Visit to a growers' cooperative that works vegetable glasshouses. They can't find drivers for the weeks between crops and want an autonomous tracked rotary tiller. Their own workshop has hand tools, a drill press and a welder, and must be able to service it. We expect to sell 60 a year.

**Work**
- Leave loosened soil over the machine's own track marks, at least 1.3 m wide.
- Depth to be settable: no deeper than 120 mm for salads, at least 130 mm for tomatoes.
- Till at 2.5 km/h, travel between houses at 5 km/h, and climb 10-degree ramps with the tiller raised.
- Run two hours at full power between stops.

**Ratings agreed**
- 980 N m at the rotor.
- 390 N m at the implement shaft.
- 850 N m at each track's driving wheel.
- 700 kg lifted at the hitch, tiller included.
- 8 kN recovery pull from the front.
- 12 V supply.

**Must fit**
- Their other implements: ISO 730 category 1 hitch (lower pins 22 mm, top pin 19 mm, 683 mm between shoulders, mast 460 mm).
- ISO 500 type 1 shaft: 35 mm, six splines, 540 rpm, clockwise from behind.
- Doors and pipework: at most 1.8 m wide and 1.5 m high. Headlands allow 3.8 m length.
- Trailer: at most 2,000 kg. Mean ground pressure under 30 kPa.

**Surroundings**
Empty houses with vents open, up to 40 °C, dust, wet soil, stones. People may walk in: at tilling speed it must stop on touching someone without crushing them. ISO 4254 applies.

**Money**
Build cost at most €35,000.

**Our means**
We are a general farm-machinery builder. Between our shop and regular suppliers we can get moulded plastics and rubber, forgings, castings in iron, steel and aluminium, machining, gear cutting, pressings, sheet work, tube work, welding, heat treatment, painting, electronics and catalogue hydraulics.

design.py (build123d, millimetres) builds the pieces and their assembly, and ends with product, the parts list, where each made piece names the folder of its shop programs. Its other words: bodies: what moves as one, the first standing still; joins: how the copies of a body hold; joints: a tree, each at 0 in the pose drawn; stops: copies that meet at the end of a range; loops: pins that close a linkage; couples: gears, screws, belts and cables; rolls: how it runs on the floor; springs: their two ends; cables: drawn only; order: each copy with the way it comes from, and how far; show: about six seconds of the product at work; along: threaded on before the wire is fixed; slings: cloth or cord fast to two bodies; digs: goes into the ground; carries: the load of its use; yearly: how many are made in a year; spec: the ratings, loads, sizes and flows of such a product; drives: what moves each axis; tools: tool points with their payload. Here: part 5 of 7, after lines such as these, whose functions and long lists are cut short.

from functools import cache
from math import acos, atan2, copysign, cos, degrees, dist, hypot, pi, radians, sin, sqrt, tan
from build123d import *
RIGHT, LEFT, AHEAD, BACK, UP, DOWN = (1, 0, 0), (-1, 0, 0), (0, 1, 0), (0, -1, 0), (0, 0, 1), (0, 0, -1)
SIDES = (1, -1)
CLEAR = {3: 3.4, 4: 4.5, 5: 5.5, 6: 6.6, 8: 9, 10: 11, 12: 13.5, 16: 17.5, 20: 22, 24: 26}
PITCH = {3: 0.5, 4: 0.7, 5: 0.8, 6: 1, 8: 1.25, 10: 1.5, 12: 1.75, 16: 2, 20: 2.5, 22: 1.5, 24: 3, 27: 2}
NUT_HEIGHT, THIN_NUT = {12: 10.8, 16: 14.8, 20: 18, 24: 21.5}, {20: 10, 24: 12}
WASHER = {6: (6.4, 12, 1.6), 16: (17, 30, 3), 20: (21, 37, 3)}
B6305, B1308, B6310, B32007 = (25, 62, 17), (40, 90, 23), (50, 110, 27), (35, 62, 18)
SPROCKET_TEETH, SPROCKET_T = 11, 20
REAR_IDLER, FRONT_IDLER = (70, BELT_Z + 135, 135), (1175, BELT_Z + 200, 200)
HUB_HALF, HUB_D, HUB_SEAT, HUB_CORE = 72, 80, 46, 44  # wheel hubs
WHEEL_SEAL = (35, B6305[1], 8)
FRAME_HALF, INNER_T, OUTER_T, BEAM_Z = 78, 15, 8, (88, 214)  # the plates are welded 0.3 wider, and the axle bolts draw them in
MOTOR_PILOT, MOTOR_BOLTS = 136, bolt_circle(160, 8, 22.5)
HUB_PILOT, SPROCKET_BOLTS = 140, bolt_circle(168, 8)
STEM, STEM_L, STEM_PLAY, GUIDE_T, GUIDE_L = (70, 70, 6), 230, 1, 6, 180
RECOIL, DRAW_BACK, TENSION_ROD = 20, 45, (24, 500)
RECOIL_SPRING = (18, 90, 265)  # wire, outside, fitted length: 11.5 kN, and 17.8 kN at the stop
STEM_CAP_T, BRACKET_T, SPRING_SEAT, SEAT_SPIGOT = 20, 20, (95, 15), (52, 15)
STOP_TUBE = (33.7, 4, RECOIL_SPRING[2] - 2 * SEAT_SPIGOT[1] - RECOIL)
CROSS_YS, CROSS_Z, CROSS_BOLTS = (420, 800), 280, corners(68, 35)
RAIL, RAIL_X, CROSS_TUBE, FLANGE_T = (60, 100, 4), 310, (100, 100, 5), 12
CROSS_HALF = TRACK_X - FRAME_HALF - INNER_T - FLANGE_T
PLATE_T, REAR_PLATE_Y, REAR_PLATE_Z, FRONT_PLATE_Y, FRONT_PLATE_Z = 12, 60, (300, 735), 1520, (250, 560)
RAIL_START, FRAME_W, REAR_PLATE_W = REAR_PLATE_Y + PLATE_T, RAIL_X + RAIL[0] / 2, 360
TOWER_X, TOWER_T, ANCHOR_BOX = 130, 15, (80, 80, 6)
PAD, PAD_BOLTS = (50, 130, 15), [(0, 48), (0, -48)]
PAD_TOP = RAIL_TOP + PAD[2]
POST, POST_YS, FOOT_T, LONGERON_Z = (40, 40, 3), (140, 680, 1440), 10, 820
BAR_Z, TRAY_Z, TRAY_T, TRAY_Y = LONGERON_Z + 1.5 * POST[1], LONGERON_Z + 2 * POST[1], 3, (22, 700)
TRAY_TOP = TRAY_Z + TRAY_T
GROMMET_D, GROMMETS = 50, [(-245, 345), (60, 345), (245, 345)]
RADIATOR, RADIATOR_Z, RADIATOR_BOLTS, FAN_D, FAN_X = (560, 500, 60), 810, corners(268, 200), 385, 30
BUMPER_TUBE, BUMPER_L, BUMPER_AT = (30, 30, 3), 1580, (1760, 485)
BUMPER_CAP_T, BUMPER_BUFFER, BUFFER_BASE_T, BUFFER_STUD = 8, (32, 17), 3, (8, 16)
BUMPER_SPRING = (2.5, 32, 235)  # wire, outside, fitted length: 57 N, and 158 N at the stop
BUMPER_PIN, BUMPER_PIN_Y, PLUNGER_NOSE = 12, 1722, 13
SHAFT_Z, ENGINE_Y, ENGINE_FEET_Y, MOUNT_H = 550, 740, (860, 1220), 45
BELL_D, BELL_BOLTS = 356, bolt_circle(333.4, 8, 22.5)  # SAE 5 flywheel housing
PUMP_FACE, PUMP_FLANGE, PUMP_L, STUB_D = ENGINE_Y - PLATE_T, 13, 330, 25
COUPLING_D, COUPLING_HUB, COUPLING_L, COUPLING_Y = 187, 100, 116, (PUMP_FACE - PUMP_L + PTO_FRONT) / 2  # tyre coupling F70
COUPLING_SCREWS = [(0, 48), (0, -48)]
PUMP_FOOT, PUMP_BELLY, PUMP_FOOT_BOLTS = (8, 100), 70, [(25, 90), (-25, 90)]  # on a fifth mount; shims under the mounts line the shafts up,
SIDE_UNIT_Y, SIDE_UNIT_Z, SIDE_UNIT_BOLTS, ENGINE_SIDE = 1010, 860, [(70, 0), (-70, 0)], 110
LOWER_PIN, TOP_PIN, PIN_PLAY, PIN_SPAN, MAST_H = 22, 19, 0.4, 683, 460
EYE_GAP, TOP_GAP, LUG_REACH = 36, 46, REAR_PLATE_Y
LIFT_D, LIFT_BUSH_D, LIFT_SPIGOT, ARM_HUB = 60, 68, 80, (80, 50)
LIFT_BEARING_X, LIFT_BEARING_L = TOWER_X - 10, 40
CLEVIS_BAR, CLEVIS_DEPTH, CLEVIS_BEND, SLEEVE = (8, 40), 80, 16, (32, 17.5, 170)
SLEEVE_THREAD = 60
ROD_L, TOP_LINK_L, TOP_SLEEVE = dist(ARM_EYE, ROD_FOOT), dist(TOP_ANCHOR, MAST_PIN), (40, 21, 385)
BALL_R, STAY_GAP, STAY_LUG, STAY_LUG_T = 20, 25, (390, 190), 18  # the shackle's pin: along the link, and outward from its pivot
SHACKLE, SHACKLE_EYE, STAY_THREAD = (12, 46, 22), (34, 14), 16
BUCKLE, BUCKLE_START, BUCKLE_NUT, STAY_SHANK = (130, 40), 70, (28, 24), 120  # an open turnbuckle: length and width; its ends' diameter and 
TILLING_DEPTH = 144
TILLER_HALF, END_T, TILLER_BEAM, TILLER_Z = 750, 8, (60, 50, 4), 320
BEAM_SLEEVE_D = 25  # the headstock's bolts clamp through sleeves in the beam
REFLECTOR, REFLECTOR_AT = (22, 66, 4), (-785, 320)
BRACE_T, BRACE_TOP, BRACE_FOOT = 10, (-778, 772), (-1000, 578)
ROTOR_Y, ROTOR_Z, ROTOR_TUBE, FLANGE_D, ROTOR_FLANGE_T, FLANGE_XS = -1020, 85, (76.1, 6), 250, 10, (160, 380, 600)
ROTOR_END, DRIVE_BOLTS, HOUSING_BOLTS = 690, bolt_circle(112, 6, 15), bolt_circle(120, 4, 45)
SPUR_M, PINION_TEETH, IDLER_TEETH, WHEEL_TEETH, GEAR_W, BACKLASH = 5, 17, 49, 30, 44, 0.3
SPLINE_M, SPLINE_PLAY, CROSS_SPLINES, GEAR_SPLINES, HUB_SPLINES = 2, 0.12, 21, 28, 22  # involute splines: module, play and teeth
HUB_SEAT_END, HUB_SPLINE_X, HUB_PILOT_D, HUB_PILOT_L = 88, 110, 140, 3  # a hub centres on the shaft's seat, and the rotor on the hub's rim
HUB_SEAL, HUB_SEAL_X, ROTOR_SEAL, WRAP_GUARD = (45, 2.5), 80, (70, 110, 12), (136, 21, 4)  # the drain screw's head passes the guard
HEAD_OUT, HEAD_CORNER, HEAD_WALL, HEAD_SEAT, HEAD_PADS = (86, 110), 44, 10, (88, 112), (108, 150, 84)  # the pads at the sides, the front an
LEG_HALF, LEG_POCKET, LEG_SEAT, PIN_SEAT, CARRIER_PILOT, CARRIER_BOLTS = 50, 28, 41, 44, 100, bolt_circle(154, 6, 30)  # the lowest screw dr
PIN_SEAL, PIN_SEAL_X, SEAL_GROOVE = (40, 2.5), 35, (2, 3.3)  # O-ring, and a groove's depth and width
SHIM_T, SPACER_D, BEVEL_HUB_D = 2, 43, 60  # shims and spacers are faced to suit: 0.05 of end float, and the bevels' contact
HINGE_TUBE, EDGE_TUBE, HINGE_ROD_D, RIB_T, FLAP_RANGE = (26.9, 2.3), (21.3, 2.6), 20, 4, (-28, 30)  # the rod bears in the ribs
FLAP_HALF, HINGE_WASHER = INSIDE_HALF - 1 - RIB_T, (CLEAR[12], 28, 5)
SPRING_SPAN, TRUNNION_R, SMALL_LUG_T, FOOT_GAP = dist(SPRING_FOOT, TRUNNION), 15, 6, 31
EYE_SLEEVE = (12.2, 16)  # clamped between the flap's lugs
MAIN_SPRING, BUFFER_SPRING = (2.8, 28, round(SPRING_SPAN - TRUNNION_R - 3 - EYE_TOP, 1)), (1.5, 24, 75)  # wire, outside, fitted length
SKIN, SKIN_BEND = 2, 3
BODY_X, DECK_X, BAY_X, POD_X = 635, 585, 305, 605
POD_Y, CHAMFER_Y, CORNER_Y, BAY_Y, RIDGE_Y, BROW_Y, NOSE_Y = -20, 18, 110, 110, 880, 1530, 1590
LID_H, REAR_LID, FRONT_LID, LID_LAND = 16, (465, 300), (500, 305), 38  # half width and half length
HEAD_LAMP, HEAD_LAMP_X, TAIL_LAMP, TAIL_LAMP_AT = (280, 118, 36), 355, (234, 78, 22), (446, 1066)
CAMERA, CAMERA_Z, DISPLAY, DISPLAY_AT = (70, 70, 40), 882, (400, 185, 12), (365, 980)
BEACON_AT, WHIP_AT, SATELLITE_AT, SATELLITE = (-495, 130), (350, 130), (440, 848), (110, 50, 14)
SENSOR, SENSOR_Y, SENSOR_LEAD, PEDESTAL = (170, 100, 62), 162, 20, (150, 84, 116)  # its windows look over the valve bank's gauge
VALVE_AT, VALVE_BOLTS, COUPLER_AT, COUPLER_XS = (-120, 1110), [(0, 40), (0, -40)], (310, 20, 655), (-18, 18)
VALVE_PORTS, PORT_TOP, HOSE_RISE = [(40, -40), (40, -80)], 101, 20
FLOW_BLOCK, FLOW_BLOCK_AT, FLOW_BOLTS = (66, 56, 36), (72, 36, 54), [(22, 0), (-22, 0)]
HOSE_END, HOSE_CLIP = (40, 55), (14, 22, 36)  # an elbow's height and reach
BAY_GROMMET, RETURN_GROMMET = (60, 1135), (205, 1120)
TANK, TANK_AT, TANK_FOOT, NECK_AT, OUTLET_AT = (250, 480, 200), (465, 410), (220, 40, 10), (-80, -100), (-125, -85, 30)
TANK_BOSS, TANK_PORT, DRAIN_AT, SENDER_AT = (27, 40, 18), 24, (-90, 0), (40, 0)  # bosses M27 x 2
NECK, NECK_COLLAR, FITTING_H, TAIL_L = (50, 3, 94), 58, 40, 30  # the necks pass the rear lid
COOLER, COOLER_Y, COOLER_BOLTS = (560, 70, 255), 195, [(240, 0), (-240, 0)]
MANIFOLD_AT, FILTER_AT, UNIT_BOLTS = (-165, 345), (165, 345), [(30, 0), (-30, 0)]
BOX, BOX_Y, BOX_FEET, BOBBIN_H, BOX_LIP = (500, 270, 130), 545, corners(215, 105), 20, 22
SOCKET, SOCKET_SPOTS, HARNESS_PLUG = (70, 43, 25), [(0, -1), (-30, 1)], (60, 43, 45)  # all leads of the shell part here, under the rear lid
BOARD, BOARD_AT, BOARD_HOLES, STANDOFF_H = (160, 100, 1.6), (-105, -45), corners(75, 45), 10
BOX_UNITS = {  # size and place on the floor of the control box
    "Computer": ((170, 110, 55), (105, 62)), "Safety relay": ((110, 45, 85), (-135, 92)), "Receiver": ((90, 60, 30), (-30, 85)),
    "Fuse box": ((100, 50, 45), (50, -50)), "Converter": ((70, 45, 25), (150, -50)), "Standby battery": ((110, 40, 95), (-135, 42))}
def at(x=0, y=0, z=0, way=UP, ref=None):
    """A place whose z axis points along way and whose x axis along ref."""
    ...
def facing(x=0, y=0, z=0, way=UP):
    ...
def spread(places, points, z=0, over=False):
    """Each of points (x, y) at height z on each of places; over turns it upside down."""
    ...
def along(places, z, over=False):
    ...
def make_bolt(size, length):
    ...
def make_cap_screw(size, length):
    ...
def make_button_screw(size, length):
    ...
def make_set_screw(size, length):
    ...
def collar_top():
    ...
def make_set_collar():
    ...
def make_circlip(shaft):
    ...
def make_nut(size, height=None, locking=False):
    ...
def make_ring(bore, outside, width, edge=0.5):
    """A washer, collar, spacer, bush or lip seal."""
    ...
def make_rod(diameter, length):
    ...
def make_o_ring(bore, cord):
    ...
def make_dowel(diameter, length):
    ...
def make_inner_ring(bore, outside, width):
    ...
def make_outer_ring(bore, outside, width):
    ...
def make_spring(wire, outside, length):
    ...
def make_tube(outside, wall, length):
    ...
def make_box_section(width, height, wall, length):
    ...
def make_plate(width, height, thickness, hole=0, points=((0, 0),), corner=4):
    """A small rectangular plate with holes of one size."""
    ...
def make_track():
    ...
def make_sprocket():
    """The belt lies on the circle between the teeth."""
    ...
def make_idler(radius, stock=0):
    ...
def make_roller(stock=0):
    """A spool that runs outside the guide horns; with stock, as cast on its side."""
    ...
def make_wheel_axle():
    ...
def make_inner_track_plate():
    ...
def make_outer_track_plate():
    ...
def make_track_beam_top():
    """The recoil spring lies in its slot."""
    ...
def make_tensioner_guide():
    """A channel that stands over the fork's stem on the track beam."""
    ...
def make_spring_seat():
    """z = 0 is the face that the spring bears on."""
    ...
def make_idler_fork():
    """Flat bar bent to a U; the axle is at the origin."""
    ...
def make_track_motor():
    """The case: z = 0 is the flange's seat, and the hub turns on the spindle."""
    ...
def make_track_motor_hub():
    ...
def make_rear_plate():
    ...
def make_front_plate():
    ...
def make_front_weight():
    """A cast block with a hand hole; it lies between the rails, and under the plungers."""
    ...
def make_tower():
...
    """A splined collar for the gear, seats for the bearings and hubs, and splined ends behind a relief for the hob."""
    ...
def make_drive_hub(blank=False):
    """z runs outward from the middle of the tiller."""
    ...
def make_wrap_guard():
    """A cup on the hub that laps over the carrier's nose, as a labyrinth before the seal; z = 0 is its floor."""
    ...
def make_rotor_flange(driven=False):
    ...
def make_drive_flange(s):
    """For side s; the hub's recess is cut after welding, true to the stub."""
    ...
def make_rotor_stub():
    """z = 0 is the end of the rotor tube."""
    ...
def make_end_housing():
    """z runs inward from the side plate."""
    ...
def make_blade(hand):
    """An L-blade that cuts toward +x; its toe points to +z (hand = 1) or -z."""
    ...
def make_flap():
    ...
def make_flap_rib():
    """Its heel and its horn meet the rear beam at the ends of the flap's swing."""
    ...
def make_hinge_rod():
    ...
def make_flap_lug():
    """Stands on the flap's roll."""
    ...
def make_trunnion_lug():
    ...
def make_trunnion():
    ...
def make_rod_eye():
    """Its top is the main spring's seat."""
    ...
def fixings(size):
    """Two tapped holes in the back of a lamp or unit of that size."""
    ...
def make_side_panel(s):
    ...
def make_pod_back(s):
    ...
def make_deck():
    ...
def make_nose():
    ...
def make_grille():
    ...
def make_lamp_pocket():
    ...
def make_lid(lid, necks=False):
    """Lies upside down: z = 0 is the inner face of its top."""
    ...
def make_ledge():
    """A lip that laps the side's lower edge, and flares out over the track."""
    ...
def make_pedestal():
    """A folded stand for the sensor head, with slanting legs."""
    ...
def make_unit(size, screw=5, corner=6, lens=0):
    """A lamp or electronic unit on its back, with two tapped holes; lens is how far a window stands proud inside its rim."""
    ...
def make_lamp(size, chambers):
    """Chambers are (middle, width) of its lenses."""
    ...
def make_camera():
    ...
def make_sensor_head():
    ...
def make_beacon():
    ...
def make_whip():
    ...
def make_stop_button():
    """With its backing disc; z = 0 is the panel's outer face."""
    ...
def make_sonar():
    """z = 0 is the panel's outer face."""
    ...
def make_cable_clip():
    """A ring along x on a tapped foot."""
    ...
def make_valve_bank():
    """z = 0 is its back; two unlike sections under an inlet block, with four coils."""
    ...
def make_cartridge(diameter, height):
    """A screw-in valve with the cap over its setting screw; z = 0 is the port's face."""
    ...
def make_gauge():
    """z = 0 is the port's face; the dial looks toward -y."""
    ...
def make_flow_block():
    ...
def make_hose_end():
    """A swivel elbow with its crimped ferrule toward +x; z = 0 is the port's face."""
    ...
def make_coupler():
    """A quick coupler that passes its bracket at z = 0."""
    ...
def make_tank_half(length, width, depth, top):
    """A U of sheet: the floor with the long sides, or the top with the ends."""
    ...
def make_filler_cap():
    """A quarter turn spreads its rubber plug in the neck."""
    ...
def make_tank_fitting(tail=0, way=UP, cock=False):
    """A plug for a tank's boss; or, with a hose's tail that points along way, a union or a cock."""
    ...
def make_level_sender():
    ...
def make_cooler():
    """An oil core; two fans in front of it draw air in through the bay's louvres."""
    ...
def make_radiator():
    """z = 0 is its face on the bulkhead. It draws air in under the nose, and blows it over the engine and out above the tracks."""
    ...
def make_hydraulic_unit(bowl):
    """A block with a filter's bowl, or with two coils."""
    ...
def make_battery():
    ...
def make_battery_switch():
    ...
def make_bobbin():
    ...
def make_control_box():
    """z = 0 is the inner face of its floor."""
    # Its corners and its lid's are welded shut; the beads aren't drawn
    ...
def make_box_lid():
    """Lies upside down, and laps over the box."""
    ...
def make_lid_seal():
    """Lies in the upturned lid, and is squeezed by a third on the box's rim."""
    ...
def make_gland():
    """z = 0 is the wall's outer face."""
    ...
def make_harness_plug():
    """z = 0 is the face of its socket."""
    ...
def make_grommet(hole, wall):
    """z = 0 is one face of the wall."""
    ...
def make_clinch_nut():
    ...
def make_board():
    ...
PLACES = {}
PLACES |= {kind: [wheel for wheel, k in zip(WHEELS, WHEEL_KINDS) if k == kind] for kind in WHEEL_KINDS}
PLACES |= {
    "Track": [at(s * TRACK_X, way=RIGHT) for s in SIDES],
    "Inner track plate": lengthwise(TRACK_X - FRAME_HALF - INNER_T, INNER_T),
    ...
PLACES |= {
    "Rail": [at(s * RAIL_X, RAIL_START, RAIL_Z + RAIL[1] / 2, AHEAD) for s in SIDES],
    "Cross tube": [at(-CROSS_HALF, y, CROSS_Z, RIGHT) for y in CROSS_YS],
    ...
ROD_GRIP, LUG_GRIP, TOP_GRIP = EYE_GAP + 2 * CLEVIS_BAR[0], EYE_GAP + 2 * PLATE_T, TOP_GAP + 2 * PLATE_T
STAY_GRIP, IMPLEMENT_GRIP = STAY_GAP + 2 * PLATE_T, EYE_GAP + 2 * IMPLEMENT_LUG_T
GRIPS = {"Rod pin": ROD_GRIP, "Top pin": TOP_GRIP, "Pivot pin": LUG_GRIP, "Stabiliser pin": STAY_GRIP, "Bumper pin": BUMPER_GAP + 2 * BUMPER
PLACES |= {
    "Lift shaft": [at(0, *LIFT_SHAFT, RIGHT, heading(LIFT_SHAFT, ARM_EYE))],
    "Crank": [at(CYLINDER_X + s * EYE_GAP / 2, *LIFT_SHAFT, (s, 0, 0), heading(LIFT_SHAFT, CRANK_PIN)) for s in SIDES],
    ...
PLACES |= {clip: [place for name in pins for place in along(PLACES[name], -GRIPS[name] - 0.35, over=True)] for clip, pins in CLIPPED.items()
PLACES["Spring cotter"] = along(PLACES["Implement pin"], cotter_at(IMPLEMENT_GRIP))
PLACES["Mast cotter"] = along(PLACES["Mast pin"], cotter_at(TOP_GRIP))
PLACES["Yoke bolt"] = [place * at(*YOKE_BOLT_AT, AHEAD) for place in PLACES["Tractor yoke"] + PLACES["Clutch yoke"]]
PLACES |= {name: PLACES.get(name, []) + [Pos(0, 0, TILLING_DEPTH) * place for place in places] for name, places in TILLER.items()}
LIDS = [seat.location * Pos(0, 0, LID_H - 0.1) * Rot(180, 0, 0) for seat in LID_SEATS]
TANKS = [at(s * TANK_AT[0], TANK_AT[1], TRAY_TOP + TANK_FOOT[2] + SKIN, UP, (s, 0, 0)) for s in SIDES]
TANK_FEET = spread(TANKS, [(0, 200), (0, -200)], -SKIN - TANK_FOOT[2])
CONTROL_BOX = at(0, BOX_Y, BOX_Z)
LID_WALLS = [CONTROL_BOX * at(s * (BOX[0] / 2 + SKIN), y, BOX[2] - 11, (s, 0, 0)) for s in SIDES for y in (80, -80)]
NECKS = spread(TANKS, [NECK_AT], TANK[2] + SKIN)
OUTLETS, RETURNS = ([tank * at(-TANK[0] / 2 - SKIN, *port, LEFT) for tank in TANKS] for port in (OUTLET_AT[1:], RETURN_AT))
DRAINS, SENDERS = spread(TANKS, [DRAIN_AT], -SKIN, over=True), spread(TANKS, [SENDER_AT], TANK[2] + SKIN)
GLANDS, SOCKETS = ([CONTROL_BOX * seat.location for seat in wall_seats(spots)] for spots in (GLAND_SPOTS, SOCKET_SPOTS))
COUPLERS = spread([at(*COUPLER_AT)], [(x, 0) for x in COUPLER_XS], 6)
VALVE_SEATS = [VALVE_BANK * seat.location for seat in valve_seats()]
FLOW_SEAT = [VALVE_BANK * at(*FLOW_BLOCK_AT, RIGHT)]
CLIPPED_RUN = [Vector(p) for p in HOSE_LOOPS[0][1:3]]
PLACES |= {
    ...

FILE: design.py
    "Lowering needle": VALVE_SEATS[1:2],
    "Pressure gauge": VALVE_SEATS[2:3],
    "Flow regulator": FLOW_SEAT,
    "Regulator bolt": spread(FLOW_SEAT, FLOW_BOLTS, FLOW_BLOCK[2]),
    "Hose end": [seat * Rot(0, 0, HOSE_RISE) for seat in VALVE_SEATS[3:]],
    "Hose clip": [Plane(CLIPPED_RUN[0], z_dir=CLIPPED_RUN[1] - CLIPPED_RUN[0]).offset(22).location],
    "Coupler bracket": [at(COUPLER_AT[0], (REAR_PLATE_Y - 4) / 2, COUPLER_AT[2])],
    "Coupler": COUPLERS,
    "Tank floor": TANKS,
    "Tank top": along(TANKS, TANK[2], over=True),
    "Tank foot": TANK_FEET,
    "Filler neck": NECKS,
    "Filler cap": along(NECKS, NECK[2]),
    "Neck collar": [at(neck.position.X, neck.position.Y, LIDS[0].position.Z + SKIN) for neck in NECKS],
    "Tank boss": OUTLETS + RETURNS + DRAINS + SENDERS,
    "Oil cock": along(OUTLETS[:1], TANK_BOSS[2]),
    "Fuel cock": along(OUTLETS[1:], TANK_BOSS[2]),
    "Oil elbow": along(RETURNS[:1], TANK_BOSS[2]),
    "Fuel elbow": along(RETURNS[1:], TANK_BOSS[2]),
    "Drain plug": along(DRAINS, TANK_BOSS[2]),
    "Level sender": along(SENDERS, TANK_BOSS[2]),
    "Cooler": [at(0, COOLER_Y, TRAY_TOP)],
    "Clutch manifold": [at(*MANIFOLD_AT, TRAY_TOP)],
    "Oil filter": [at(*FILTER_AT, TRAY_TOP)],
    "Bobbin": spread([at(0, BOX_Y, TRAY_TOP)], BOX_FEET),
    "Isolator screw": spread([at(0, BOX_Y, TRAY_Z)], BOX_FEET, over=True),
    "Control box": [CONTROL_BOX],
    "Box screw": spread([CONTROL_BOX], BOX_FEET),
    "Box lid": along([CONTROL_BOX], BOX[2] + 2.6, over=True),
    "Lid seal": along([CONTROL_BOX], BOX[2] + 2.6, over=True),
    "Box lid screw": along(LID_WALLS, SKIN + 0.3),
    "Gland": GLANDS,
    "Harness socket": SOCKETS,
    "Harness plug": along(SOCKETS, SOCKET[2]),
    "Socket screw": spread(SOCKETS, fixings(SOCKET), -SKIN, over=True),
    "Standoff": spread([CONTROL_BOX * Pos(*BOARD_AT)], BOARD_HOLES, -SKIN),
    "Driver board": [CONTROL_BOX * Pos(*BOARD_AT, STANDOFF_H - SKIN)],
    "Board screw": spread([CONTROL_BOX * Pos(*BOARD_AT)], BOARD_HOLES, STANDOFF_H - SKIN + BOARD[2]),
    "Tray grommet": spread([at(z=TRAY_TOP)], GROMMETS),
    "Bay grommet": spread([at(y=BAY_Y - SKIN, way=BACK)], [BAY_GROMMET, RETURN_GROMMET]),
    **{name: [CONTROL_BOX * Pos(*centre)] for name, (_, centre) in BOX_UNITS.items()},
}
PLACES["Tray bolt"] = [*spread(TANK_FEET, [(80, 0), (-80, 0)], -TRAY_T, True), *spread(PLACES["Cooler"], COOLER_BOLTS, -TRAY_T, True),
                       *spread(PLACES["Clutch manifold"] + PLACES["Oil filter"], UNIT_BOLTS, -TRAY_T, True)]
SHELL_UNITS = {"Head lamp": HEAD_LAMP, "Tail lamp": TAIL_LAMP, "Camera": CAMERA, "Display": DISPLAY, "Beacon": (70,), "Whip antenna": (70,), "Satellite antenna": SATELLITE}
PLACES["Lamp screw"] = [place for name, size in SHELL_UNITS.items() for place in spread(PLACES[name], fixings(size), -SKIN, True)]
PLACES["Sensor screw"] = spread(PLACES["Sensor head"], fixings((110,)), -3, True)
PLACES["Unit screw"] = [place for name, (size, _) in BOX_UNITS.items() for place in spread(PLACES[name], fixings(size), -SKIN, True)]


def placed(name, piece):
    return [place * piece for place in PLACES[name]]


if __name__ == "__main__":
    assembly = Compound(children=[
        *placed("Track", make_track()),  # Track
        *placed("Inner track plate", make_inner_track_plate()),  # Inner track plate
        *placed("Outer track plate", make_outer_track_plate()),  # Outer track plate
        *placed("Track beam top", make_track_beam_top()),  # Track beam top
        *placed("Tensioner guide", make_tensioner_guide()),  # Tensioner guide
        *placed("Spring bracket", make_plate(2 * FRAME_HALF, STEM[1] + 2 * STEM_PLAY, BRACKET_T, CLEAR[24])),  # Spring bracket
        *placed("Idler fork", make_idler_fork()),  # Idler fork
        *placed("Fork stem", make_box_section(*STEM, STEM_L)),  # Fork stem
        *placed("Stem cap", make_plate(*STEM[:2], STEM_CAP_T, 24, corner=10)),  # Stem cap
        *placed("Tension rod", make_rod(*TENSION_ROD)),  # Tension rod
        *placed("Recoil spring", make_spring(*RECOIL_SPRING)),  # Recoil spring
        *placed("Spring seat", make_spring_seat()),  # Spring seat
        *placed("Stop tube", make_tube(*STOP_TUBE)),  # Stop tube
        *placed("Tension nut", make_nut(24)),  # Tension nut
        *placed("Tension lock nut", make_nut(24, THIN_NUT[24])),  # Tension lock nut
        *placed("Stem lock nut", make_nut(24, THIN_NUT[24])),  # Stem lock nut
        *placed("Rear idler", make_idler(REAR_IDLER[2])),  # Rear idler
        *placed("Front idler", make_idler(FRONT_IDLER[2])),  # Front idler
        *placed("Roller", make_roller()),  # Roller
        *placed("Wheel axle", make_wheel_axle()),  # Wheel axle
        *placed("Wheel bearing inner", make_inner_ring(*B6305)),  # Wheel bearing inner
        *placed("Wheel bearing outer", make_outer_ring(*B6305)),  # Wheel bearing outer
        *placed("Wheel collar", make_ring(B6305[0] + 0.1, WHEEL_SEAL[0], FRAME_HALF - HUB_SEAT - B6305[2], 1)),  # Wheel collar
        *placed("Wheel seal", make_ring(*WHEEL_SEAL, 1)),  # Wheel seal
        *placed("Axle bolt", make_bolt(16, 40)),  # Axle bolt
        *placed("Track motor", make_track_motor()),  # Track motor
        *placed("Track motor hub", make_track_motor_hub()),  # Track motor hub
        *placed("Motor bolt", make_bolt(10, 30)),  # Motor bolt
        *placed("Sprocket", make_sprocket()),  # Sprocket
        *placed("Sprocket bolt", make_bolt(10, 35)),  # Sprocket bolt
        *placed("Rail", make_box_section(*RAIL, FRONT_PLATE_Y - RAIL_START)),  # Rail
        *placed("Cross tube", make_box_section(*CROSS_TUBE, 2 * CROSS_HALF)),  # Cross tube
        *placed("Cross flange", make_plate(176, 120, FLANGE_T, CLEAR[12], [*CROSS_BOLTS, (0, 0)], 10)),  # Cross flange
        *placed("Track unit bolt", make_bolt(12, 25)),  # Track unit bolt
        *placed("Rear plate", make_rear_plate()),  # Rear plate
        *placed("Front plate", make_front_plate()),  # Front plate
        *placed("Tower", make_tower()),  # Tower
        *placed("Anchor box", make_box_section(*ANCHOR_BOX, 2 * TOWER_X)),  # Anchor box
        *placed("Link lug", make_link_lug()),  # Link lug
        *placed("Top lug", make_top_lug()),  # Top lug
        *placed("Pad", make_plate(*PAD, 12, PAD_BOLTS)),  # Pad
        *placed("Battery tray", make_battery_tray()),  # Battery tray
        *placed("Battery stop", make_plate(200, 20, 6, corner=2)),  # Battery stop
        *placed("Battery strap", make_battery_strap()),  # Battery strap
        *placed("Strap bolt", make_bolt(8, 12)),  # Strap bolt
        *placed("Tow loop", make_tow_loop()),  # Tow loop
        *placed("Front weight", make_front_weight()),  # Front weight
        *placed("Weight bolt", make_bolt(20, 200)),  # Weight bolt
        *placed("Weight washer", make_ring(*WASHER[20], 0)),  # Weight washer
        *placed("Weight nut", make_nut(20, locking=True)),  # Weight nut
        *placed("Plunger guide", make_plunger_guide()),  # Plunger guide
        *placed("Plunger", make_plunger()),  # Plunger
        *placed("Set collar", make_set_collar()),  # Set collar
        *placed("Bumper spring", make_spring(*BUMPER_SPRING)),  # Bumper spring
        *placed("Bumper strap", make_bumper_strap()),  # Bumper strap
        *placed("Bumper bar", make_bumper_bar()),  # Bumper bar
        *placed("Bumper lug", make_bumper_lug()),  # Bumper lug
        *placed("Bumper pin", make_pin(BUMPER_PIN, GRIPS["Bumper pin"])),  # Bumper pin
        *placed("Bumper circlip", make_circlip(BUMPER_PIN)),  # Bumper circlip
        *placed("Bumper upright", make_bumper_upright()),  # Bumper upright
        *placed("Bumper cap", make_plate(*BUMPER_TUBE[:2], BUMPER_CAP_T, BUFFER_STUD[0])),  # Bumper cap
        *placed("Buffer base", make_buffer_base()),  # Buffer base
        *placed("Bumper buffer", make_bumper_buffer()),  # Bumper buffer
        *placed("Bumper washer", make_ring(*WASHER[6], 0)),  # Bumper washer
        *placed("Bumper bolt", make_bolt(6, 16)),  # Bumper bolt
        *placed("Post foot", make_plate(*PAD[:2], FOOT_T, CLEAR[12], [*PAD_BOLTS, (0, 0)])),  # Post foot
        *placed("Post", make_box_section(*POST, LONGERON_Z - PAD_TOP - FOOT_T)),  # Post
        *placed("Foot bolt", make_bolt(12, 22)),  # Foot bolt
        *placed("Longeron", make_box_section(*POST, POST_YS[2] - POST_YS[0] + POST[0])),  # Longeron
        *placed("Cross bar", make_box_section(*POST, 2 * BODY_X - 16)),  # Cross bar
        *placed("Bar cap", make_plate(*POST[:2], 8, 8)),  # Bar cap
        *placed("Tray", make_tray()),  # Tray
        *placed("Bay panel", make_bay_panel()),  # Bay panel
        *placed("Cowl", make_cowl()),  # Cowl
        *placed("Bulkhead", make_bulkhead()),  # Bulkhead
        *placed("Radiator", make_radiator()),  # Radiator
        *placed("Radiator bolt", make_bolt(8, 16)),  # Radiator bolt
        *placed("Engine mount", make_engine_mount()),  # Engine mount
        *placed("Mount bolt", make_bolt(12, 22)),  # Mount bolt
        *placed("Engine", make_engine()),  # Engine
        *placed("Flywheel", make_flywheel()),  # Flywheel
        *placed("Engine bolt", make_bolt(12, 30)),  # Engine bolt
        *placed("Air cleaner", make_canister(130, 280)),  # Air cleaner
        *placed("Silencer", make_canister(115, 320)),  # Silencer
        *placed("Canister bolt", make_bolt(8, 20)),  # Canister bolt
        *placed("Pump plate", make_pump_plate()),  # Pump plate
        *placed("Bell bolt", make_bolt(10, 30)),  # Bell bolt
        *placed("Pump", make_pump()),  # Pump
        *placed("Pump shaft", make_pump_shaft()),  # Pump shaft
        *placed("Pump bolt", make_bolt(12, 25)),  # Pump bolt
        *placed("Pump foot", make_pump_foot()),  # Pump foot
        *placed("Tail mount bolt", make_bolt(12, 25)),  # Tail mount bolt
        *placed("Pump foot bolt", make_bolt(10, 22)),  # Pump foot bolt
        *placed("Coupling", make_coupling()),  # Coupling
        *placed("Set screw", make_set_screw(8, 12)),  # Set screw
        *placed("PTO gearbox", make_pto_gearbox()),  # PTO gearbox
        *placed("PTO input", make_pto_input()),  # PTO input
        *placed("PTO stub", make_pto_stub()),  # PTO stub
        *placed("PTO bolt", make_bolt(12, 25)),  # PTO bolt
        *placed("Safety edge", make_safety_edge()),  # Safety edge
        *placed("Edge washer", make_ring(*WASHER[6], 0)),  # Edge washer
        *placed("Edge bolt", make_bolt(6, 40)),  # Edge bolt
        *placed("Lift shaft", make_lift_shaft()),  # Lift shaft
        *placed("Crank", make_crank()),  # Crank
        *placed("Lift bearing", make_lift_bearing()),  # Lift bearing
        *placed("Lift bush", make_ring(LIFT_D + 0.04, LIFT_BUSH_D + 0.09, LIFT_BEARING_L, 0.8)),  # Lift bush
        *placed("Lift bearing bolt", make_bolt(10, 22)),  # Lift bearing bolt
        *placed("Lift arm", make_lift_arm()),  # Lift arm
        *placed("End washer", make_ring(CLEAR[12], 62, 6)),  # End washer
        *placed("End bolt", make_bolt(12, 30)),  # End bolt
        *placed("Cylinder barrel", make_cylinder_barrel()),  # Cylinder barrel
        *placed("Cylinder rod", make_cylinder_rod()),  # Cylinder rod
        *placed("Lower link", make_lower_link()),  # Lower link
        *placed("Link ball seat", make_ball_seat()),  # Link ball seat
        *placed("Link ball", make_ball(LOWER_PIN, EYE_GAP - 1)),  # Link ball
        *placed("Clevis", make_clevis()),  # Clevis
        *placed("Rod stud", make_rod(20, 130)),  # Rod stud
        *placed("Left-hand stud", make_rod(20, 130)),  # Left-hand stud
        *placed("Sleeve", make_sleeve(*SLEEVE, 20)),  # Sleeve
        *placed("Sleeve nut", make_nut(20, THIN_NUT[20])),  # Sleeve nut
        *placed("Stabiliser end", make_rod_end(STAY_THREAD, STAY_SHANK)),  # Stabiliser end
        *placed("Stabiliser ball", make_ball(LOWER_PIN, STAY_GAP - 1)),  # Stabiliser ball
        *placed("Turnbuckle", make_turnbuckle()),  # Turnbuckle
        *placed("Ring bolt", make_ring_bolt()),  # Ring bolt
        *placed("Chain", make_chain()),  # Chain
        *placed("Shackle", make_shackle()),  # Shackle
        *placed("Shackle pin", make_shackle_pin()),  # Shackle pin
        *placed("Top sleeve", make_sleeve(*TOP_SLEEVE, 24, tommy=True)),  # Top sleeve
        *placed("Top link nut", make_nut(24, THIN_NUT[24])),  # Top link nut
        *placed("Top link end", make_rod_end(24, 170)),  # Top link end
        *placed("Top link ball", make_ball(TOP_PIN, TOP_GAP - 2)),  # Top link ball
        *placed("Rod pin", make_pin(TOP_PIN, GRIPS["Rod pin"])),  # Rod pin
        *placed("Top pin", make_pin(TOP_PIN, GRIPS["Top pin"])),  # Top pin
        *placed("Pivot pin", make_pin(LOWER_PIN, GRIPS["Pivot pin"])),  # Pivot pin
        *placed("Stabiliser pin", make_pin(LOWER_PIN, GRIPS["Stabiliser pin"])),  # Stabiliser pin
        *placed("Small circlip", make_circlip(19)),  # Small circlip
        *placed("Pin circlip", make_circlip(22)),  # Pin circlip
        *placed("Implement pin", make_hitch_pin(LOWER_PIN, IMPLEMENT_GRIP)),  # Implement pin
        *placed("Mast pin", make_hitch_pin(TOP_PIN, TOP_GRIP)),  # Mast pin
        *placed("Spring cotter", make_spring_cotter(LOWER_PIN)),  # Spring cotter
        *placed("Mast cotter", make_spring_cotter(TOP_PIN)),  # Mast cotter
        *placed("Yoke bolt", make_bolt(10, 55)),  # Yoke bolt
        *placed("Tractor yoke", make_end_yoke(clutch=False)),  # Tractor yoke
        *placed("Cardan cross", make_cross()),  # Cardan cross
        *placed("Cardan tube", make_cardan_tube()),  # Cardan tube
        *placed("Cardan bar", make_cardan_bar()),  # Cardan bar
        *placed("Clutch yoke", make_end_yoke(clutch=True)),  # Clutch yoke
        *placed("Rear beam", make_rear_beam()),  # Rear beam
        *placed("Front beam", make_front_beam()),  # Front beam
        *placed("Beam sleeve", make_ring(CLEAR[16], BEAM_SLEEVE_D - 0.3, TILLER_BEAM[0])),  # Beam sleeve
        *placed("End plate", make_end_plate()),  # End plate
        *placed("Mount plate", make_mount_plate()),  # Mount plate
        *placed("Hood", make_hood()),  # Hood
        *placed("Hood bolt", make_bolt(8, 12)),  # Hood bolt
        *placed("Hood cheek", make_hood_cheek()),  # Hood cheek
        *placed("Hitch lug", make_hitch_lug()),  # Hitch lug
        *placed("Trunnion lug", make_trunnion_lug()),  # Trunnion lug
        *placed("Reflector", make_plate(*REFLECTOR)),  # Reflector
        *placed("Side plate", make_side_plate()),  # Side plate
        *placed("Skid", make_skid()),  # Skid
        *placed("Skid leg", make_skid_leg()),  # Skid leg
        *placed("Skid bolt", make_bolt(12, 35)),  # Skid bolt
        *placed("Skid nut", make_nut(12, locking=True)),  # Skid nut
        *placed("Share cheek", make_share_cheek()),  # Share cheek
        *placed("Share shank", make_share_shank()),  # Share shank
        *placed("Share bolt", make_bolt(16, 65)),  # Share bolt
        *placed("Share nut", make_nut(16, locking=True)),  # Share nut
        *placed("Sweep", make_sweep()),  # Sweep
        *placed("Sweep bolt", make_bolt(10, 22)),  # Sweep bolt
        *placed("Side bolt", make_bolt(16, 40)),  # Side bolt
        *placed("Side nut", make_nut(16, locking=True)),  # Side nut
        *placed("Headstock leg", make_headstock_leg()),  # Headstock leg
        *placed("Mast plate", make_mast_plate()),  # Mast plate
        *placed("Mast washer", make_ring(*WASHER[16], 0)),  # Mast washer
        *placed("Leg bolt", make_bolt(16, 110)),  # Leg bolt
        *placed("Leg nut", make_nut(16, locking=True)),  # Leg nut
        *placed("Brace", make_brace()),  # Brace
        *placed("Brace spacer", make_ring(17, 30, TOP_GAP - 2 * BRACE_T)),  # Brace spacer
        *placed("Cover ear", make_cover_ear()),  # Cover ear
        *placed("Brace bolt", make_bolt(16, 100)),  # Brace bolt
        *placed("Brace nut", make_nut(16, locking=True)),  # Brace nut
        *placed("Gearbox head", make_gearbox_head()),  # Gearbox head
        *placed("Gearbox leg", make_gearbox_leg()),  # Gearbox leg
        *placed("Gearbox dowel", make_dowel(8, 24)),  # Gearbox dowel
        *placed("Gearbox bolt", make_bolt(10, 40)),  # Gearbox bolt
        *placed("Gearbox cover", make_gearbox_cover()),  # Gearbox cover
        *placed("Cover bolt", make_bolt(10, 25)),  # Cover bolt
        *placed("Level plug", make_oil_plug()),  # Level plug
        *placed("Breather plug", make_oil_plug()),  # Breather plug
        *placed("Bearing cap", make_bearing_cap()),  # Bearing cap
        *placed("Cap bolt", make_bolt(8, 25)),  # Cap bolt
        *placed("Input carrier", make_input_carrier()),  # Input carrier
        *placed("Input screw", make_cap_screw(8, 22)),  # Input screw
        *placed("Input shaft", make_input_shaft()),  # Input shaft
        *placed("Input seal", make_ring(35, 62, 8, 1)),  # Input seal
        *placed("Bevel pinion", make_bevel_pinion()),  # Bevel pinion
        *placed("Circlip", make_circlip(35)),  # Circlip
        *placed("Cross shaft", make_cross_shaft()),  # Cross shaft
        *placed("Bevel wheel", make_bevel_wheel()),  # Bevel wheel
        *placed("Shim", make_ring(B32007[0] + 0.2, SPACER_D, SHIM_T, 0.2)),  # Shim
        *placed("Spur pinion", make_spur_gear(PINION_TEETH, CROSS_SPLINES)),  # Spur pinion
        *placed("Cross spacer", make_ring(B32007[0] + 0.2, SPACER_D, HEAD_SEAT[0] - 16 - GEAR_W / 2)),  # Cross spacer
        *placed("Idler gear", make_spur_gear(IDLER_TEETH)),  # Idler gear
        *placed("Idler pin", make_idler_pin()),  # Idler pin
        *placed("Idler sleeve", make_idler_sleeve()),  # Idler sleeve
        *placed("Idler bolt", make_bolt(12, 30)),  # Idler bolt
        *placed("Keeper screw", make_bolt(8, 16)),  # Keeper screw
        *placed("Pin seal", make_o_ring(*PIN_SEAL)),  # Pin seal
        *placed("Idler spacer", make_idler_spacer()),  # Idler spacer
        *placed("Rotor gear", make_spur_gear(WHEEL_TEETH, GEAR_SPLINES)),  # Rotor gear
        *placed("Rotor shaft", make_rotor_shaft()),  # Rotor shaft
        *placed("Rotor spacer", make_ring(B6310[0] + 0.2, 62, LEG_SEAT + 3 - GEAR_W / 2)),  # Rotor spacer
        *placed("Rotor carrier", make_rotor_carrier()),  # Rotor carrier
        *placed("Carrier screw", make_cap_screw(10, 25)),  # Carrier screw
        *placed("Rotor bearing inner", make_inner_ring(*B6310)),  # Rotor bearing inner
        *placed("Rotor bearing outer", make_outer_ring(*B6310)),  # Rotor bearing outer

        *placed("Rotor seal", make_ring(*ROTOR_SEAL, 1)),  # Rotor seal
        *placed("Hub seal", make_o_ring(*HUB_SEAL)),  # Hub seal
        *placed("Drive hub", make_drive_hub()),  # Drive hub
        *placed("Wrap guard", make_wrap_guard()),  # Wrap guard
        *placed("Rotor tube", make_tube(*ROTOR_TUBE, ROTOR_END - FLANGE_XS[0] - HUB_PILOT_L)),  # Rotor tube
        *placed("Right drive flange", make_drive_flange(1)),  # Right drive flange
        *placed("Left drive flange", make_drive_flange(-1)),  # Left drive flange
        *placed("Blade flange", make_rotor_flange()),  # Blade flange
        *placed("Rotor stub", make_rotor_stub()),  # Rotor stub
        *placed("Drive bolt", make_bolt(12, 25)),  # Drive bolt
        *placed("Right blade", make_blade(1)),  # Right blade
        *placed("Left blade", make_blade(-1)),  # Left blade
        *placed("Blade bolt", make_bolt(12, 35)),  # Blade bolt
        *placed("Blade nut", make_nut(12, locking=True)),  # Blade nut
        *placed("End housing", make_end_housing()),  # End housing
        *placed("Housing bolt", make_bolt(10, 22)),  # Housing bolt
        *placed("End bearing inner", make_inner_ring(*B1308)),  # End bearing inner
        *placed("End bearing outer", make_outer_ring(*B1308)),  # End bearing outer
        *placed("End seal", make_ring(55, 72, 8, 1)),  # End seal
        *placed("Bearing cone", make_inner_ring(*B32007)),  # Bearing cone
        *placed("Bearing cup", make_outer_ring(*B32007)),  # Bearing cup
        *placed("Flap", make_flap()),  # Flap
        *placed("Hinge tube", make_tube(*HINGE_TUBE, 2 * FLAP_HALF)),  # Hinge tube
        *placed("Edge tube", make_tube(*EDGE_TUBE, 2 * FLAP_HALF)),  # Edge tube
        *placed("Flap rib", make_flap_rib()),  # Flap rib
        *placed("Flap lug", make_flap_lug()),  # Flap lug
        *placed("Hinge rod", make_hinge_rod()),  # Hinge rod
        *placed("Hinge washer", make_ring(*HINGE_WASHER)),  # Hinge washer
        *placed("Hinge bolt", make_bolt(12, 25)),  # Hinge bolt
        *placed("Trunnion", make_trunnion()),  # Trunnion
        *placed("Rod eye", make_rod_eye()),  # Rod eye
        *placed("Spring rod", make_rod(16, 300)),  # Spring rod
        *placed("Eye sleeve", make_ring(*EYE_SLEEVE, FOOT_GAP, 0.3)),  # Eye sleeve
        *placed("Eye bolt", make_bolt(12, 60)),  # Eye bolt
        *placed("Eye nut", make_nut(12, locking=True)),  # Eye nut
        *placed("Main spring", make_spring(*MAIN_SPRING)),  # Main spring
        *placed("Buffer spring", make_spring(*BUFFER_SPRING)),  # Buffer spring
        *placed("Spring washer", make_ring(*WASHER[16], 0)),  # Spring washer
        *placed("Spring nut", make_nut(16, locking=True)),  # Spring nut
        *placed("Right side", make_side_panel(1)),  # Right side
        *placed("Left side", make_side_panel(-1)),  # Left side
        *placed("Right pod back", make_pod_back(1)),  # Right pod back
        *placed("Left pod back", make_pod_back(-1)),  # Left pod back
        *placed("Deck", make_deck()),  # Deck
        *placed("Nose", make_nose()),  # Nose
        *placed("Lamp pocket", make_lamp_pocket()),  # Lamp pocket
        *placed("Ledge", make_ledge()),  # Ledge
        *placed("Pedestal", make_pedestal()),  # Pedestal
        *placed("Body screw", make_button_screw(8, 12)),  # Body screw
        *placed("Rear lid", make_lid(REAR_LID, necks=True)),  # Rear lid
        *placed("Front lid", make_lid(FRONT_LID)),  # Front lid
        *placed("Lid spacer", make_ring(CLEAR[6], 14, LID_H - 0.1, 0.3)),  # Lid spacer
        *placed("Clinch nut", make_clinch_nut()),  # Clinch nut
        *placed("Lid screw", make_button_screw(6, 25)),  # Lid screw
        *placed("Grille", make_grille()),  # Grille
        *placed("Grille screw", make_button_screw(6, 10)),  # Grille screw
        *placed("Cable clip", make_cable_clip()),  # Cable clip
        *placed("Clip screw", make_button_screw(6, 10)),  # Clip screw
        *placed("Head lamp", make_lamp(HEAD_LAMP, [(-48, 172), (88, 92)])),  # Head lamp
        *placed("Tail lamp", make_lamp(TAIL_LAMP, [(-82, 60), (0, 96), (82, 60)])),  # Tail lamp
        *placed("Camera", make_camera()),  # Camera
        *placed("Display", make_unit(DISPLAY, lens=2)),  # Display
        *placed("Beacon", make_beacon()),  # Beacon
        *placed("Whip antenna", make_whip()),  # Whip antenna
        *placed("Satellite antenna", make_unit(SATELLITE, corner=12, lens=4)),  # Satellite antenna
        *placed("Sensor head", make_sensor_head()),  # Sensor head
        *placed("Lamp screw", make_button_screw(5, 10)),  # Lamp screw
        *placed("Sensor screw", make_bolt(5, 10)),  # Sensor screw
        *placed("Stop button", make_stop_button()),  # Stop button
        *placed("Sonar", make_sonar()),  # Sonar
        *placed("Panel nut", make_nut(22, 6)),  # Panel nut
        *placed("Valve bank", make_valve_bank()),  # Valve bank
        *placed("Valve bolt", make_bolt(8, 12)),  # Valve bolt
        *placed("Relief cartridge", make_cartridge(28, 48)),  # Relief cartridge
        *placed("Lowering needle", make_cartridge(20, 38)),  # Lowering needle
        *placed("Pressure gauge", make_gauge()),  # Pressure gauge
        *placed("Flow regulator", make_flow_block()),  # Flow regulator
        *placed("Regulator bolt", make_bolt(6, 45)),  # Regulator bolt
        *placed("Hose end", make_hose_end()),  # Hose end
        *placed("Hose clip", make_ring(*HOSE_CLIP, 2)),  # Hose clip
        *placed("Coupler bracket", make_plate(76, REAR_PLATE_Y + 4, 6, 22.5, [(x, COUPLER_AT[1] - (REAR_PLATE_Y - 4) / 2) for x in COUPLER_XS])),  # Coupler bracket
        *placed("Coupler", make_coupler()),  # Coupler
        *placed("Tank floor", make_tank_half(*TANK, top=False)),  # Tank floor
        *placed("Tank top", make_tank_half(*TANK, top=True)),  # Tank top
        *placed("Tank foot", make_plate(*TANK_FOOT, 8, [(80, 0), (-80, 0)])),  # Tank foot
        *placed("Filler neck", make_tube(*NECK)),  # Filler neck
        *placed("Filler cap", make_filler_cap()),  # Filler cap
        *placed("Neck collar", make_grommet(NECK_COLLAR, SKIN)),  # Neck collar
        *placed("Tank boss", make_ring(*TANK_BOSS, 0)),  # Tank boss
        *placed("Oil cock", make_tank_fitting(26, cock=True)),  # Oil cock
        *placed("Fuel cock", make_tank_fitting(8, LEFT, cock=True)),  # Fuel cock
        *placed("Oil elbow", make_tank_fitting(14, LEFT)),  # Oil elbow
        *placed("Fuel elbow", make_tank_fitting(8, LEFT)),  # Fuel elbow
        *placed("Drain plug", make_tank_fitting()),  # Drain plug
        *placed("Level sender", make_level_sender()),  # Level sender
        *placed("Cooler", make_cooler()),  # Cooler
        *placed("Clutch manifold", make_hydraulic_unit(bowl=False)),  # Clutch manifold
        *placed("Oil filter", make_hydraulic_unit(bowl=True)),  # Oil filter
        *placed("Tray bolt", make_bolt(8, 12)),  # Tray bolt
        *placed("Battery", make_battery()),  # Battery
        *placed("Battery switch", make_battery_switch()),  # Battery switch
        *placed("Battery switch bolt", make_bolt(6, 16)),  # Battery switch bolt
        *placed("Bobbin", make_bobbin()),  # Bobbin
        *placed("Isolator screw", make_button_screw(6, 10)),  # Isolator screw
        *placed("Control box", make_control_box()),  # Control box
        *placed("Box screw", make_button_screw(6, 8)),  # Box screw
        *placed("Box lid", make_box_lid()),  # Box lid
        *placed("Lid seal", make_lid_seal()),  # Lid seal
        *placed("Box lid screw", make_button_screw(6, 10)),  # Box lid screw
        *placed("Gland", make_gland()),  # Gland
        *placed("Harness socket", make_unit(SOCKET)),  # Harness socket
        *placed("Harness plug", make_harness_plug()),  # Harness plug
        *placed("Socket screw", make_button_screw(5, 10)),  # Socket screw
        *placed("Standoff", make_tube(4.2, 0.6, STANDOFF_H)),  # Standoff
        *placed("Driver board", make_board()),  # Driver board
        *placed("Board screw", make_button_screw(3, 6)),  # Board screw
        *placed("Tray grommet", make_grommet(GROMMET_D, TRAY_T)),  # Tray grommet
        *placed("Deck grommet", make_grommet(SENSOR_LEAD, SKIN)),  # Deck grommet
        *placed("Bay grommet", make_grommet(GROMMET_D, SKIN)),  # Bay grommet
        *placed("Computer", make_unit(BOX_UNITS["Computer"][0])),  # Computer
        *placed("Safety relay", make_unit(BOX_UNITS["Safety relay"][0])),  # Safety relay
        *placed("Receiver", make_unit(BOX_UNITS["Receiver"][0])),  # Receiver
        *placed("Fuse box", make_unit(BOX_UNITS["Fuse box"][0])),  # Fuse box
        *placed("Converter", make_unit(BOX_UNITS["Converter"][0])),  # Converter
        *placed("Standby battery", make_unit(BOX_UNITS["Standby battery"][0])),  # Standby battery
        *placed("Unit screw", make_button_screw(5, 10)),  # Unit screw
    ])


def threaded(size, start, end, male=True):
    return {"male": male, "d": size, "pitch": PITCH[size], "from": list(start), "to": list(end)}


def tapped(size, depth, plane, *points):
    """The threads of a bought unit's holes."""
    return [threaded(size, *(plane.from_local_coords((*p, z)) for z in (0, -depth)), male=False) for p in points or [(0, 0)]]


def sleeve_threads(size, length):
    return [hole for s in SIDES for hole in tapped(size, SLEEVE_THREAD, facing(z=s * length / 2, way=(0, 0, s)))]


def unit_threads(size):
    return tapped(5, 9, facing(way=DOWN), *fixings(size))


def every(*names):
    return [f"{name}-{k + 1}" for name in names for k in range(len(PLACES[name]))]


def pick(name, *numbers):
    return [f"{name}-{k}" for k in numbers]


def share(k, parts, *names):
    """The k-th of equal shares of each piece's copies; of two shares, 0 is the right side's."""
    return [copy for name in names for copy in every(name)[k * len(PLACES[name]) // parts:(k + 1) * len(PLACES[name]) // parts]]


def paired(how, first, second):
    """Joins two lists of copies in step; the shorter list's copies are shared out evenly."""
    first, second = (every(v) if isinstance(v, str) else v for v in (first, second))
    count = max(len(first), len(second))
    return [[first[k * len(first) // count], second[k * len(second) // count], how] for k in range(count)]


def welds(*chain):
    return [join for first, second in zip(chain, chain[1:]) for join in paired("weld", first, second)]


def put(copies, way=None, travel=300):
    """One step of the assembly."""
    step = {"put": every(copies) if isinstance(copies, str) else copies}
    return step | ({"from": list(way), "travel": travel} if way else {})


def frame_of(copy):
    name, _, number = copy.rpartition("-")
    return Plane(PLACES[name][int(number) - 1])


def fit(copies, travel=60, out=1):
    """Steps that bring copies in one by one, along their own z axes."""
    return [put([copy], frame_of(copy).z_dir * out, travel) for copy in (every(copies) if isinstance(copies, str) else copies)]


def key_in(copies, travel=20):
    """The same along their own x axes."""
    return [put([copy], frame_of(copy).x_dir, travel) for copy in (every(copies) if isinstance(copies, str) else copies)]


def slide(copies, *moves):
    """A step of several straight moves, listed from the place outward."""
    return put(copies) | {"path": [list(move) for move in moves]}


def group(name, *steps):
    return {"group": name, "steps": list(steps)}


def hinge(name, on, point, axis=RIGHT, x=0, **more):
    return {"name": name, "type": "hinge", "on": on, "moves": name, "at": [x, *point], "axis": list(axis), **more}


def hitched(point):
    """Where a point (y, z) of the tiller lies on the machine."""
    return point[0], point[1] + TILLING_DEPTH


def loop(first, second, point, x=0):
    return {"between": [first, second], "at": [x, *point], "axis": list(RIGHT)}


ENGINE = "three-cylinder diesel engine 28 kW at 2400 rpm, anticlockwise seen from the flywheel, with electronic governor and senders on CAN, starter, 12 V 120 A alternator, fuel filter, gear pump and flywheel coupling"
PUMP = "tandem variable piston pump 2 x 21 cm3, 25 MPa, right-hand rotation, with through drive and 12 V servo valves"
PTO_BOX = "PTO gearbox, planetary 4.4 to 1 with fixed carrier (output turns against input), with wet clutch, brake and speed pickup"
TRACK_DRIVE = "hydraulic track motor 16 cm3 with 25 to 1 planetary hub, spring brake and speed sensor"
CYLINDER = "single-acting hydraulic cylinder 70/35 x 155, 16 MPa, with hose-burst valve and position sensor"
CARDAN = "PTO cardan shaft, 35 mm six-spline yokes, with slip clutch"
BUFFER = "rubber buffer 32 x 20 on a plated base, with stud M8"
CHECK_CHAIN = "check chain, category 1: ball end of bore 22, open turnbuckle M16, ring bolt, three links 10 x 30 and D-shackle"
VALVES = "proportional valve bank: hitch section with seat valves for lift and for lower and float, auxiliary section, four 12 V 1.5 A coils"
HARNESS = "modular plug and socket with latch, IP65, with power, Ethernet and coaxial contacts"
SEAL = {"material": "rubber NBR", "finish": "black rubber"}
BOSS_THREAD = [threaded(TANK_BOSS[0], (0, 0, 0), (0, 0, -14))]
PORT_THREAD = [threaded(16, (0, 0, 0), (0, 0, -12))]

PIECES = {
    "Track": {"bought": "rubber track belt 300 x 90 x 40 with steel cords and cores", "material": "rubber NR", "finish": "#4a4f52 rubber", "grams": 62000},
    "Inner track plate": {"folder": "inner_track_plate", "material": "mild steel S235", "finish": "black paint"},
    "Outer track plate": {"folder": "outer_track_plate", "material": "mild steel S235", "finish": "#8c8a7a paint"},
    "Track beam top": {"folder": "track_beam_top", "material": "mild steel S235", "finish": "black paint"},
    "Tensioner guide": {"folder": "tensioner_guide", "material": "structural steel S355", "finish": "black paint"},
    "Spring bracket": {"folder": "spring_bracket", "material": "mild steel S235", "finish": "black paint"},
    "Idler fork": {"folder": "idler_fork", "material": "structural steel S355", "finish": "black paint"},
    "Fork stem": {"folder": "fork_stem", "material": "structural steel S355", "finish": "black paint"},
    "Stem cap": {"folder": "stem_cap", "material": "mild steel S235", "finish": "black paint", "threads": tapped(24, STEM_CAP_T, facing(z=STEM_CAP_T))},
    "Tension rod": {"bought": "ROD M24x500"},
    "Recoil spring": {"folder": "recoil_spring", "material": "spring steel", "finish": "black paint"},  # 61SiCr7, quenched and tempered to 1550 MPa or more
    "Spring seat": {"folder": "spring_seat", "material": "mild steel S235", "finish": "zinc steel"},
    "Stop tube": {"folder": "stop_tube", "material": "mild steel S235", "finish": "zinc steel"},
    "Tension nut": {"bought": "ISO4032 M24"},
    "Tension lock nut": {"bought": "ISO4035 M24"},
    "Stem lock nut": {"bought": "ISO4035 M24"},
    "Rear idler": {"folder": "rear_idler", "material": "ductile iron", "finish": "black paint"},
    "Front idler": {"folder": "front_idler", "material": "ductile iron", "finish": "black paint"},
    "Roller": {"folder": "roller", "material": "ductile iron", "finish": "black paint"},
    "Wheel axle": {"folder": "wheel_axle", "material": "steel C45", "finish": "blackened steel"},
    "Wheel bearing inner": {"bought": "ball bearing 6305-2RS C3, 25 x 62 x 17", "finish": "steel", "grams": 80},
    "Wheel bearing outer": {"bought": "ball bearing 6305-2RS C3, 25 x 62 x 17", "finish": "steel", "grams": 150},
    "Wheel collar": {"folder": "wheel_collar", "material": "steel C45", "finish": "zinc steel"},
    "Wheel seal": {"bought": "cassette seal 35 x 62 x 8 with dirt lips and its own running sleeve", **SEAL, "grams": 55},
    "Axle bolt": {"bought": "ISO4017 M16x40"},
    "Track motor": {"bought": TRACK_DRIVE, "finish": "dark grey paint", "grams": 15000, "threads": tapped(10, 16, facing(z=16), *MOTOR_BOLTS)},
    "Track motor hub": {"bought": TRACK_DRIVE, "finish": "black paint", "grams": 10000, "threads": tapped(10, 16, facing(z=FRAME_HALF - SPROCKET_T / 2), *SPROCKET_BOLTS)},
    "Motor bolt": {"bought": "ISO4017 M10x30"},
    "Sprocket": {"folder": "sprocket", "material": "wear steel 450 HB", "finish": "black paint"},
    "Sprocket bolt": {"bought": "ISO4017 M10x35"},
    "Rail": {"folder": "rail", "material": "mild steel S235", "finish": "black paint"},
    "Cross tube": {"folder": "cross_tube", "material": "mild steel S235", "finish": "black paint"},
    "Cross flange": {"folder": "cross_flange", "material": "mild steel S235", "finish": "black paint"},
    "Track unit bolt": {"bought": "ISO4017 M12x25"},
    "Rear plate": {"folder": "rear_plate", "material": "mild steel S235", "finish": "black paint"},
    "Front plate": {"folder": "front_plate", "material": "structural steel S355", "finish": "black paint"},
    "Tower": {"folder": "tower", "material": "structural steel S355", "finish": "black paint"},
    "Anchor box": {"folder": "anchor_box", "material": "mild steel S235", "finish": "black paint"},
    "Link lug": {"folder": "link_lug", "material": "mild steel S235", "finish": "black paint"},
    "Top lug": {"folder": "top_lug", "material": "mild steel S235", "finish": "black paint"},
    "Pad": {"folder": "pad", "material": "mild steel S235", "finish": "black paint"},
    "Battery tray": {"folder": "battery_tray", "material": "mild steel S235", "finish": "black paint"},
    "Battery stop": {"folder": "battery_stop", "material": "mild steel S235", "finish": "black paint"},
    "Battery strap": {"folder": "battery_strap", "material": "mild steel S235", "finish": "zinc steel"},
    "Strap bolt": {"bought": "ISO4017 M8x12"},
    "Tow loop": {"folder": "tow_loop", "material": "structural steel S355", "finish": "black paint"},
    "Front weight": {"folder": "front_weight", "material": "cast iron", "finish": "black paint"},
    "Weight bolt": {"bought": "ISO4017 M20x200"},
    "Weight washer": {"bought": "ISO7089 M20"},
    "Weight nut": {"bought": "ISO7040 M20"},
    "Plunger guide": {"folder": "plunger_guide", "material": "mild steel S235", "finish": "black paint"},
    "Plunger": {"folder": "plunger", "material": "steel C45", "finish": "zinc steel"},
    "Set collar": {"bought": "set collar DIN 705 A 25", "finish": "zinc steel", "grams": 90, "threads": tapped(8, 7, collar_top())},
    "Bumper spring": {"folder": "bumper_spring", "material": "spring steel", "finish": "zinc steel"},
    "Bumper strap": {"bought": "rubberised webbing belt 160 x 4, cut and punched", "material": "rubber CR", "finish": "#b9b4b0 rubber", "grams": 300},
    "Bumper bar": {"folder": "bumper_bar", "material": "structural steel S355", "finish": "black paint"},
    "Bumper lug": {"folder": "bumper_lug", "material": "structural steel S355", "finish": "black paint"},
    "Bumper pin": {"folder": "bumper_pin", "material": "steel C45", "finish": "zinc steel"},
    "Bumper circlip": {"bought": "circlip DIN 471 12", "material": "spring steel", "finish": "blackened steel", "grams": 0.5},
    "Bumper upright": {"folder": "bumper_upright", "material": "structural steel S355", "finish": "black paint"},
    "Bumper cap": {"folder": "bumper_cap", "material": "structural steel S355", "finish": "black paint"},
    "Buffer base": {"bought": BUFFER, "finish": "zinc steel", "grams": 25, "threads": [threaded(BUFFER_STUD[0], (0, 0, 0), (0, 0, -BUFFER_STUD[1]))]},
    "Bumper buffer": {"bought": BUFFER, "material": "rubber NR", "finish": "black rubber", "grams": 13},
    "Bumper washer": {"bought": "ISO7089 M6"},
    "Bumper bolt": {"bought": "ISO4017 M6x16"},
    "Post foot": {"folder": "post_foot", "material": "mild steel S235", "finish": "black paint"},
    "Post": {"folder": "post", "material": "mild steel S235", "finish": "black paint"},
    "Foot bolt": {"bought": "ISO4017 M12x22"},
    "Longeron": {"folder": "longeron", "material": "mild steel S235", "finish": "black paint"},
    "Cross bar": {"folder": "cross_bar", "material": "mild steel S235", "finish": "black paint"},
    "Bar cap": {"folder": "bar_cap", "material": "mild steel S235", "finish": "black paint"},
    "Tray": {"folder": "tray", "material": "mild steel S235", "finish": "black paint"},
    "Bay panel": {"folder": "bay_panel", "material": "steel DC01", "finish": "black paint"},
    "Cowl": {"folder": "cowl", "material": "steel DC01", "finish": "black paint"},
    "Bulkhead": {"folder": "bulkhead", "material": "mild steel S235", "finish": "black paint"},
    "Radiator": {"bought": "radiator 30 kW with chaff screen, shroud and brushless fan 12 V 400 W", "finish": "black paint", "grams": 13000, "threads": tapped(8, 14, facing(way=DOWN), *RADIATOR_BOLTS)},
    "Radiator bolt": {"bought": "ISO4017 M8x16"},
    "Engine mount": {"bought": "flanged anti-vibration mount M12", "finish": "dark grey paint", "grams": 600, "threads": tapped(12, 22, facing(z=MOUNT_H))},
    "Mount bolt": {"bought": "ISO4017 M12x22"},
    "Engine": {"bought": ENGINE, "finish": "#25282c paint", "grams": 175000, "threads": [
            *tapped(10, 22, facing(way=BACK), *BELL_BOLTS), *(hole for s in SIDES for hole in tapped(8, 18, engine_side(s), *SIDE_UNIT_BOLTS))]},
    "Flywheel": {"bought": ENGINE, "finish": "steel", "grams": 20000},
    "Engine bolt": {"bought": "ISO4017 M12x30"},
    "Air cleaner": {"bought": "dry air cleaner 130 x 280", "finish": "black plastic", "grams": 2000},
    "Silencer": {"bought": "exhaust silencer 115 x 320 in a lagged heat shield", "finish": "steel", "grams": 5000},
    "Canister bolt": {"bought": "ISO4017 M8x20"},
    "Pump plate": {"folder": "pump_plate", "material": "mild steel S235", "finish": "black paint"},
    "Bell bolt": {"bought": "ISO4017 M10x30"},
    "Pump": {"bought": PUMP, "finish": "dark grey paint", "grams": 36000, "threads": tapped(10, 16, pump_belly(), *((x, -y) for x, y in PUMP_FOOT_BOLTS))},
    "Pump shaft": {"bought": PUMP, "finish": "steel", "grams": 4000},
    "Pump bolt": {"bought": "ISO4017 M12x25"},
    "Pump foot": {"folder": "pump_foot", "material": "mild steel S235", "finish": "black paint"},
    "Tail mount bolt": {"bought": "ISO4017 M12x25"},
    "Pump foot bolt": {"bought": "ISO4017 M10x22"},
    "Coupling": {"bought": "flexible tyre coupling F70, 250 N m, for 1.9 mm and 4 degrees out of line, bored 25 and keyed", "finish": "black paint", "grams": 7000,
                 "threads": tapped(8, (COUPLING_HUB - STUB_D) / 2, facing(y=-COUPLING_HUB / 2, way=BACK), *COUPLING_SCREWS)},
    "Set screw": {"bought": "ISO4026 M8x12"},
    "PTO gearbox": {"bought": PTO_BOX, "finish": "black paint", "grams": 38000},
    "PTO input": {"bought": PTO_BOX, "finish": "steel", "grams": 1700},
    "PTO stub": {"bought": PTO_BOX, "finish": "steel", "grams": 2400},
    "PTO bolt": {"bought": "ISO4017 M12x25"},
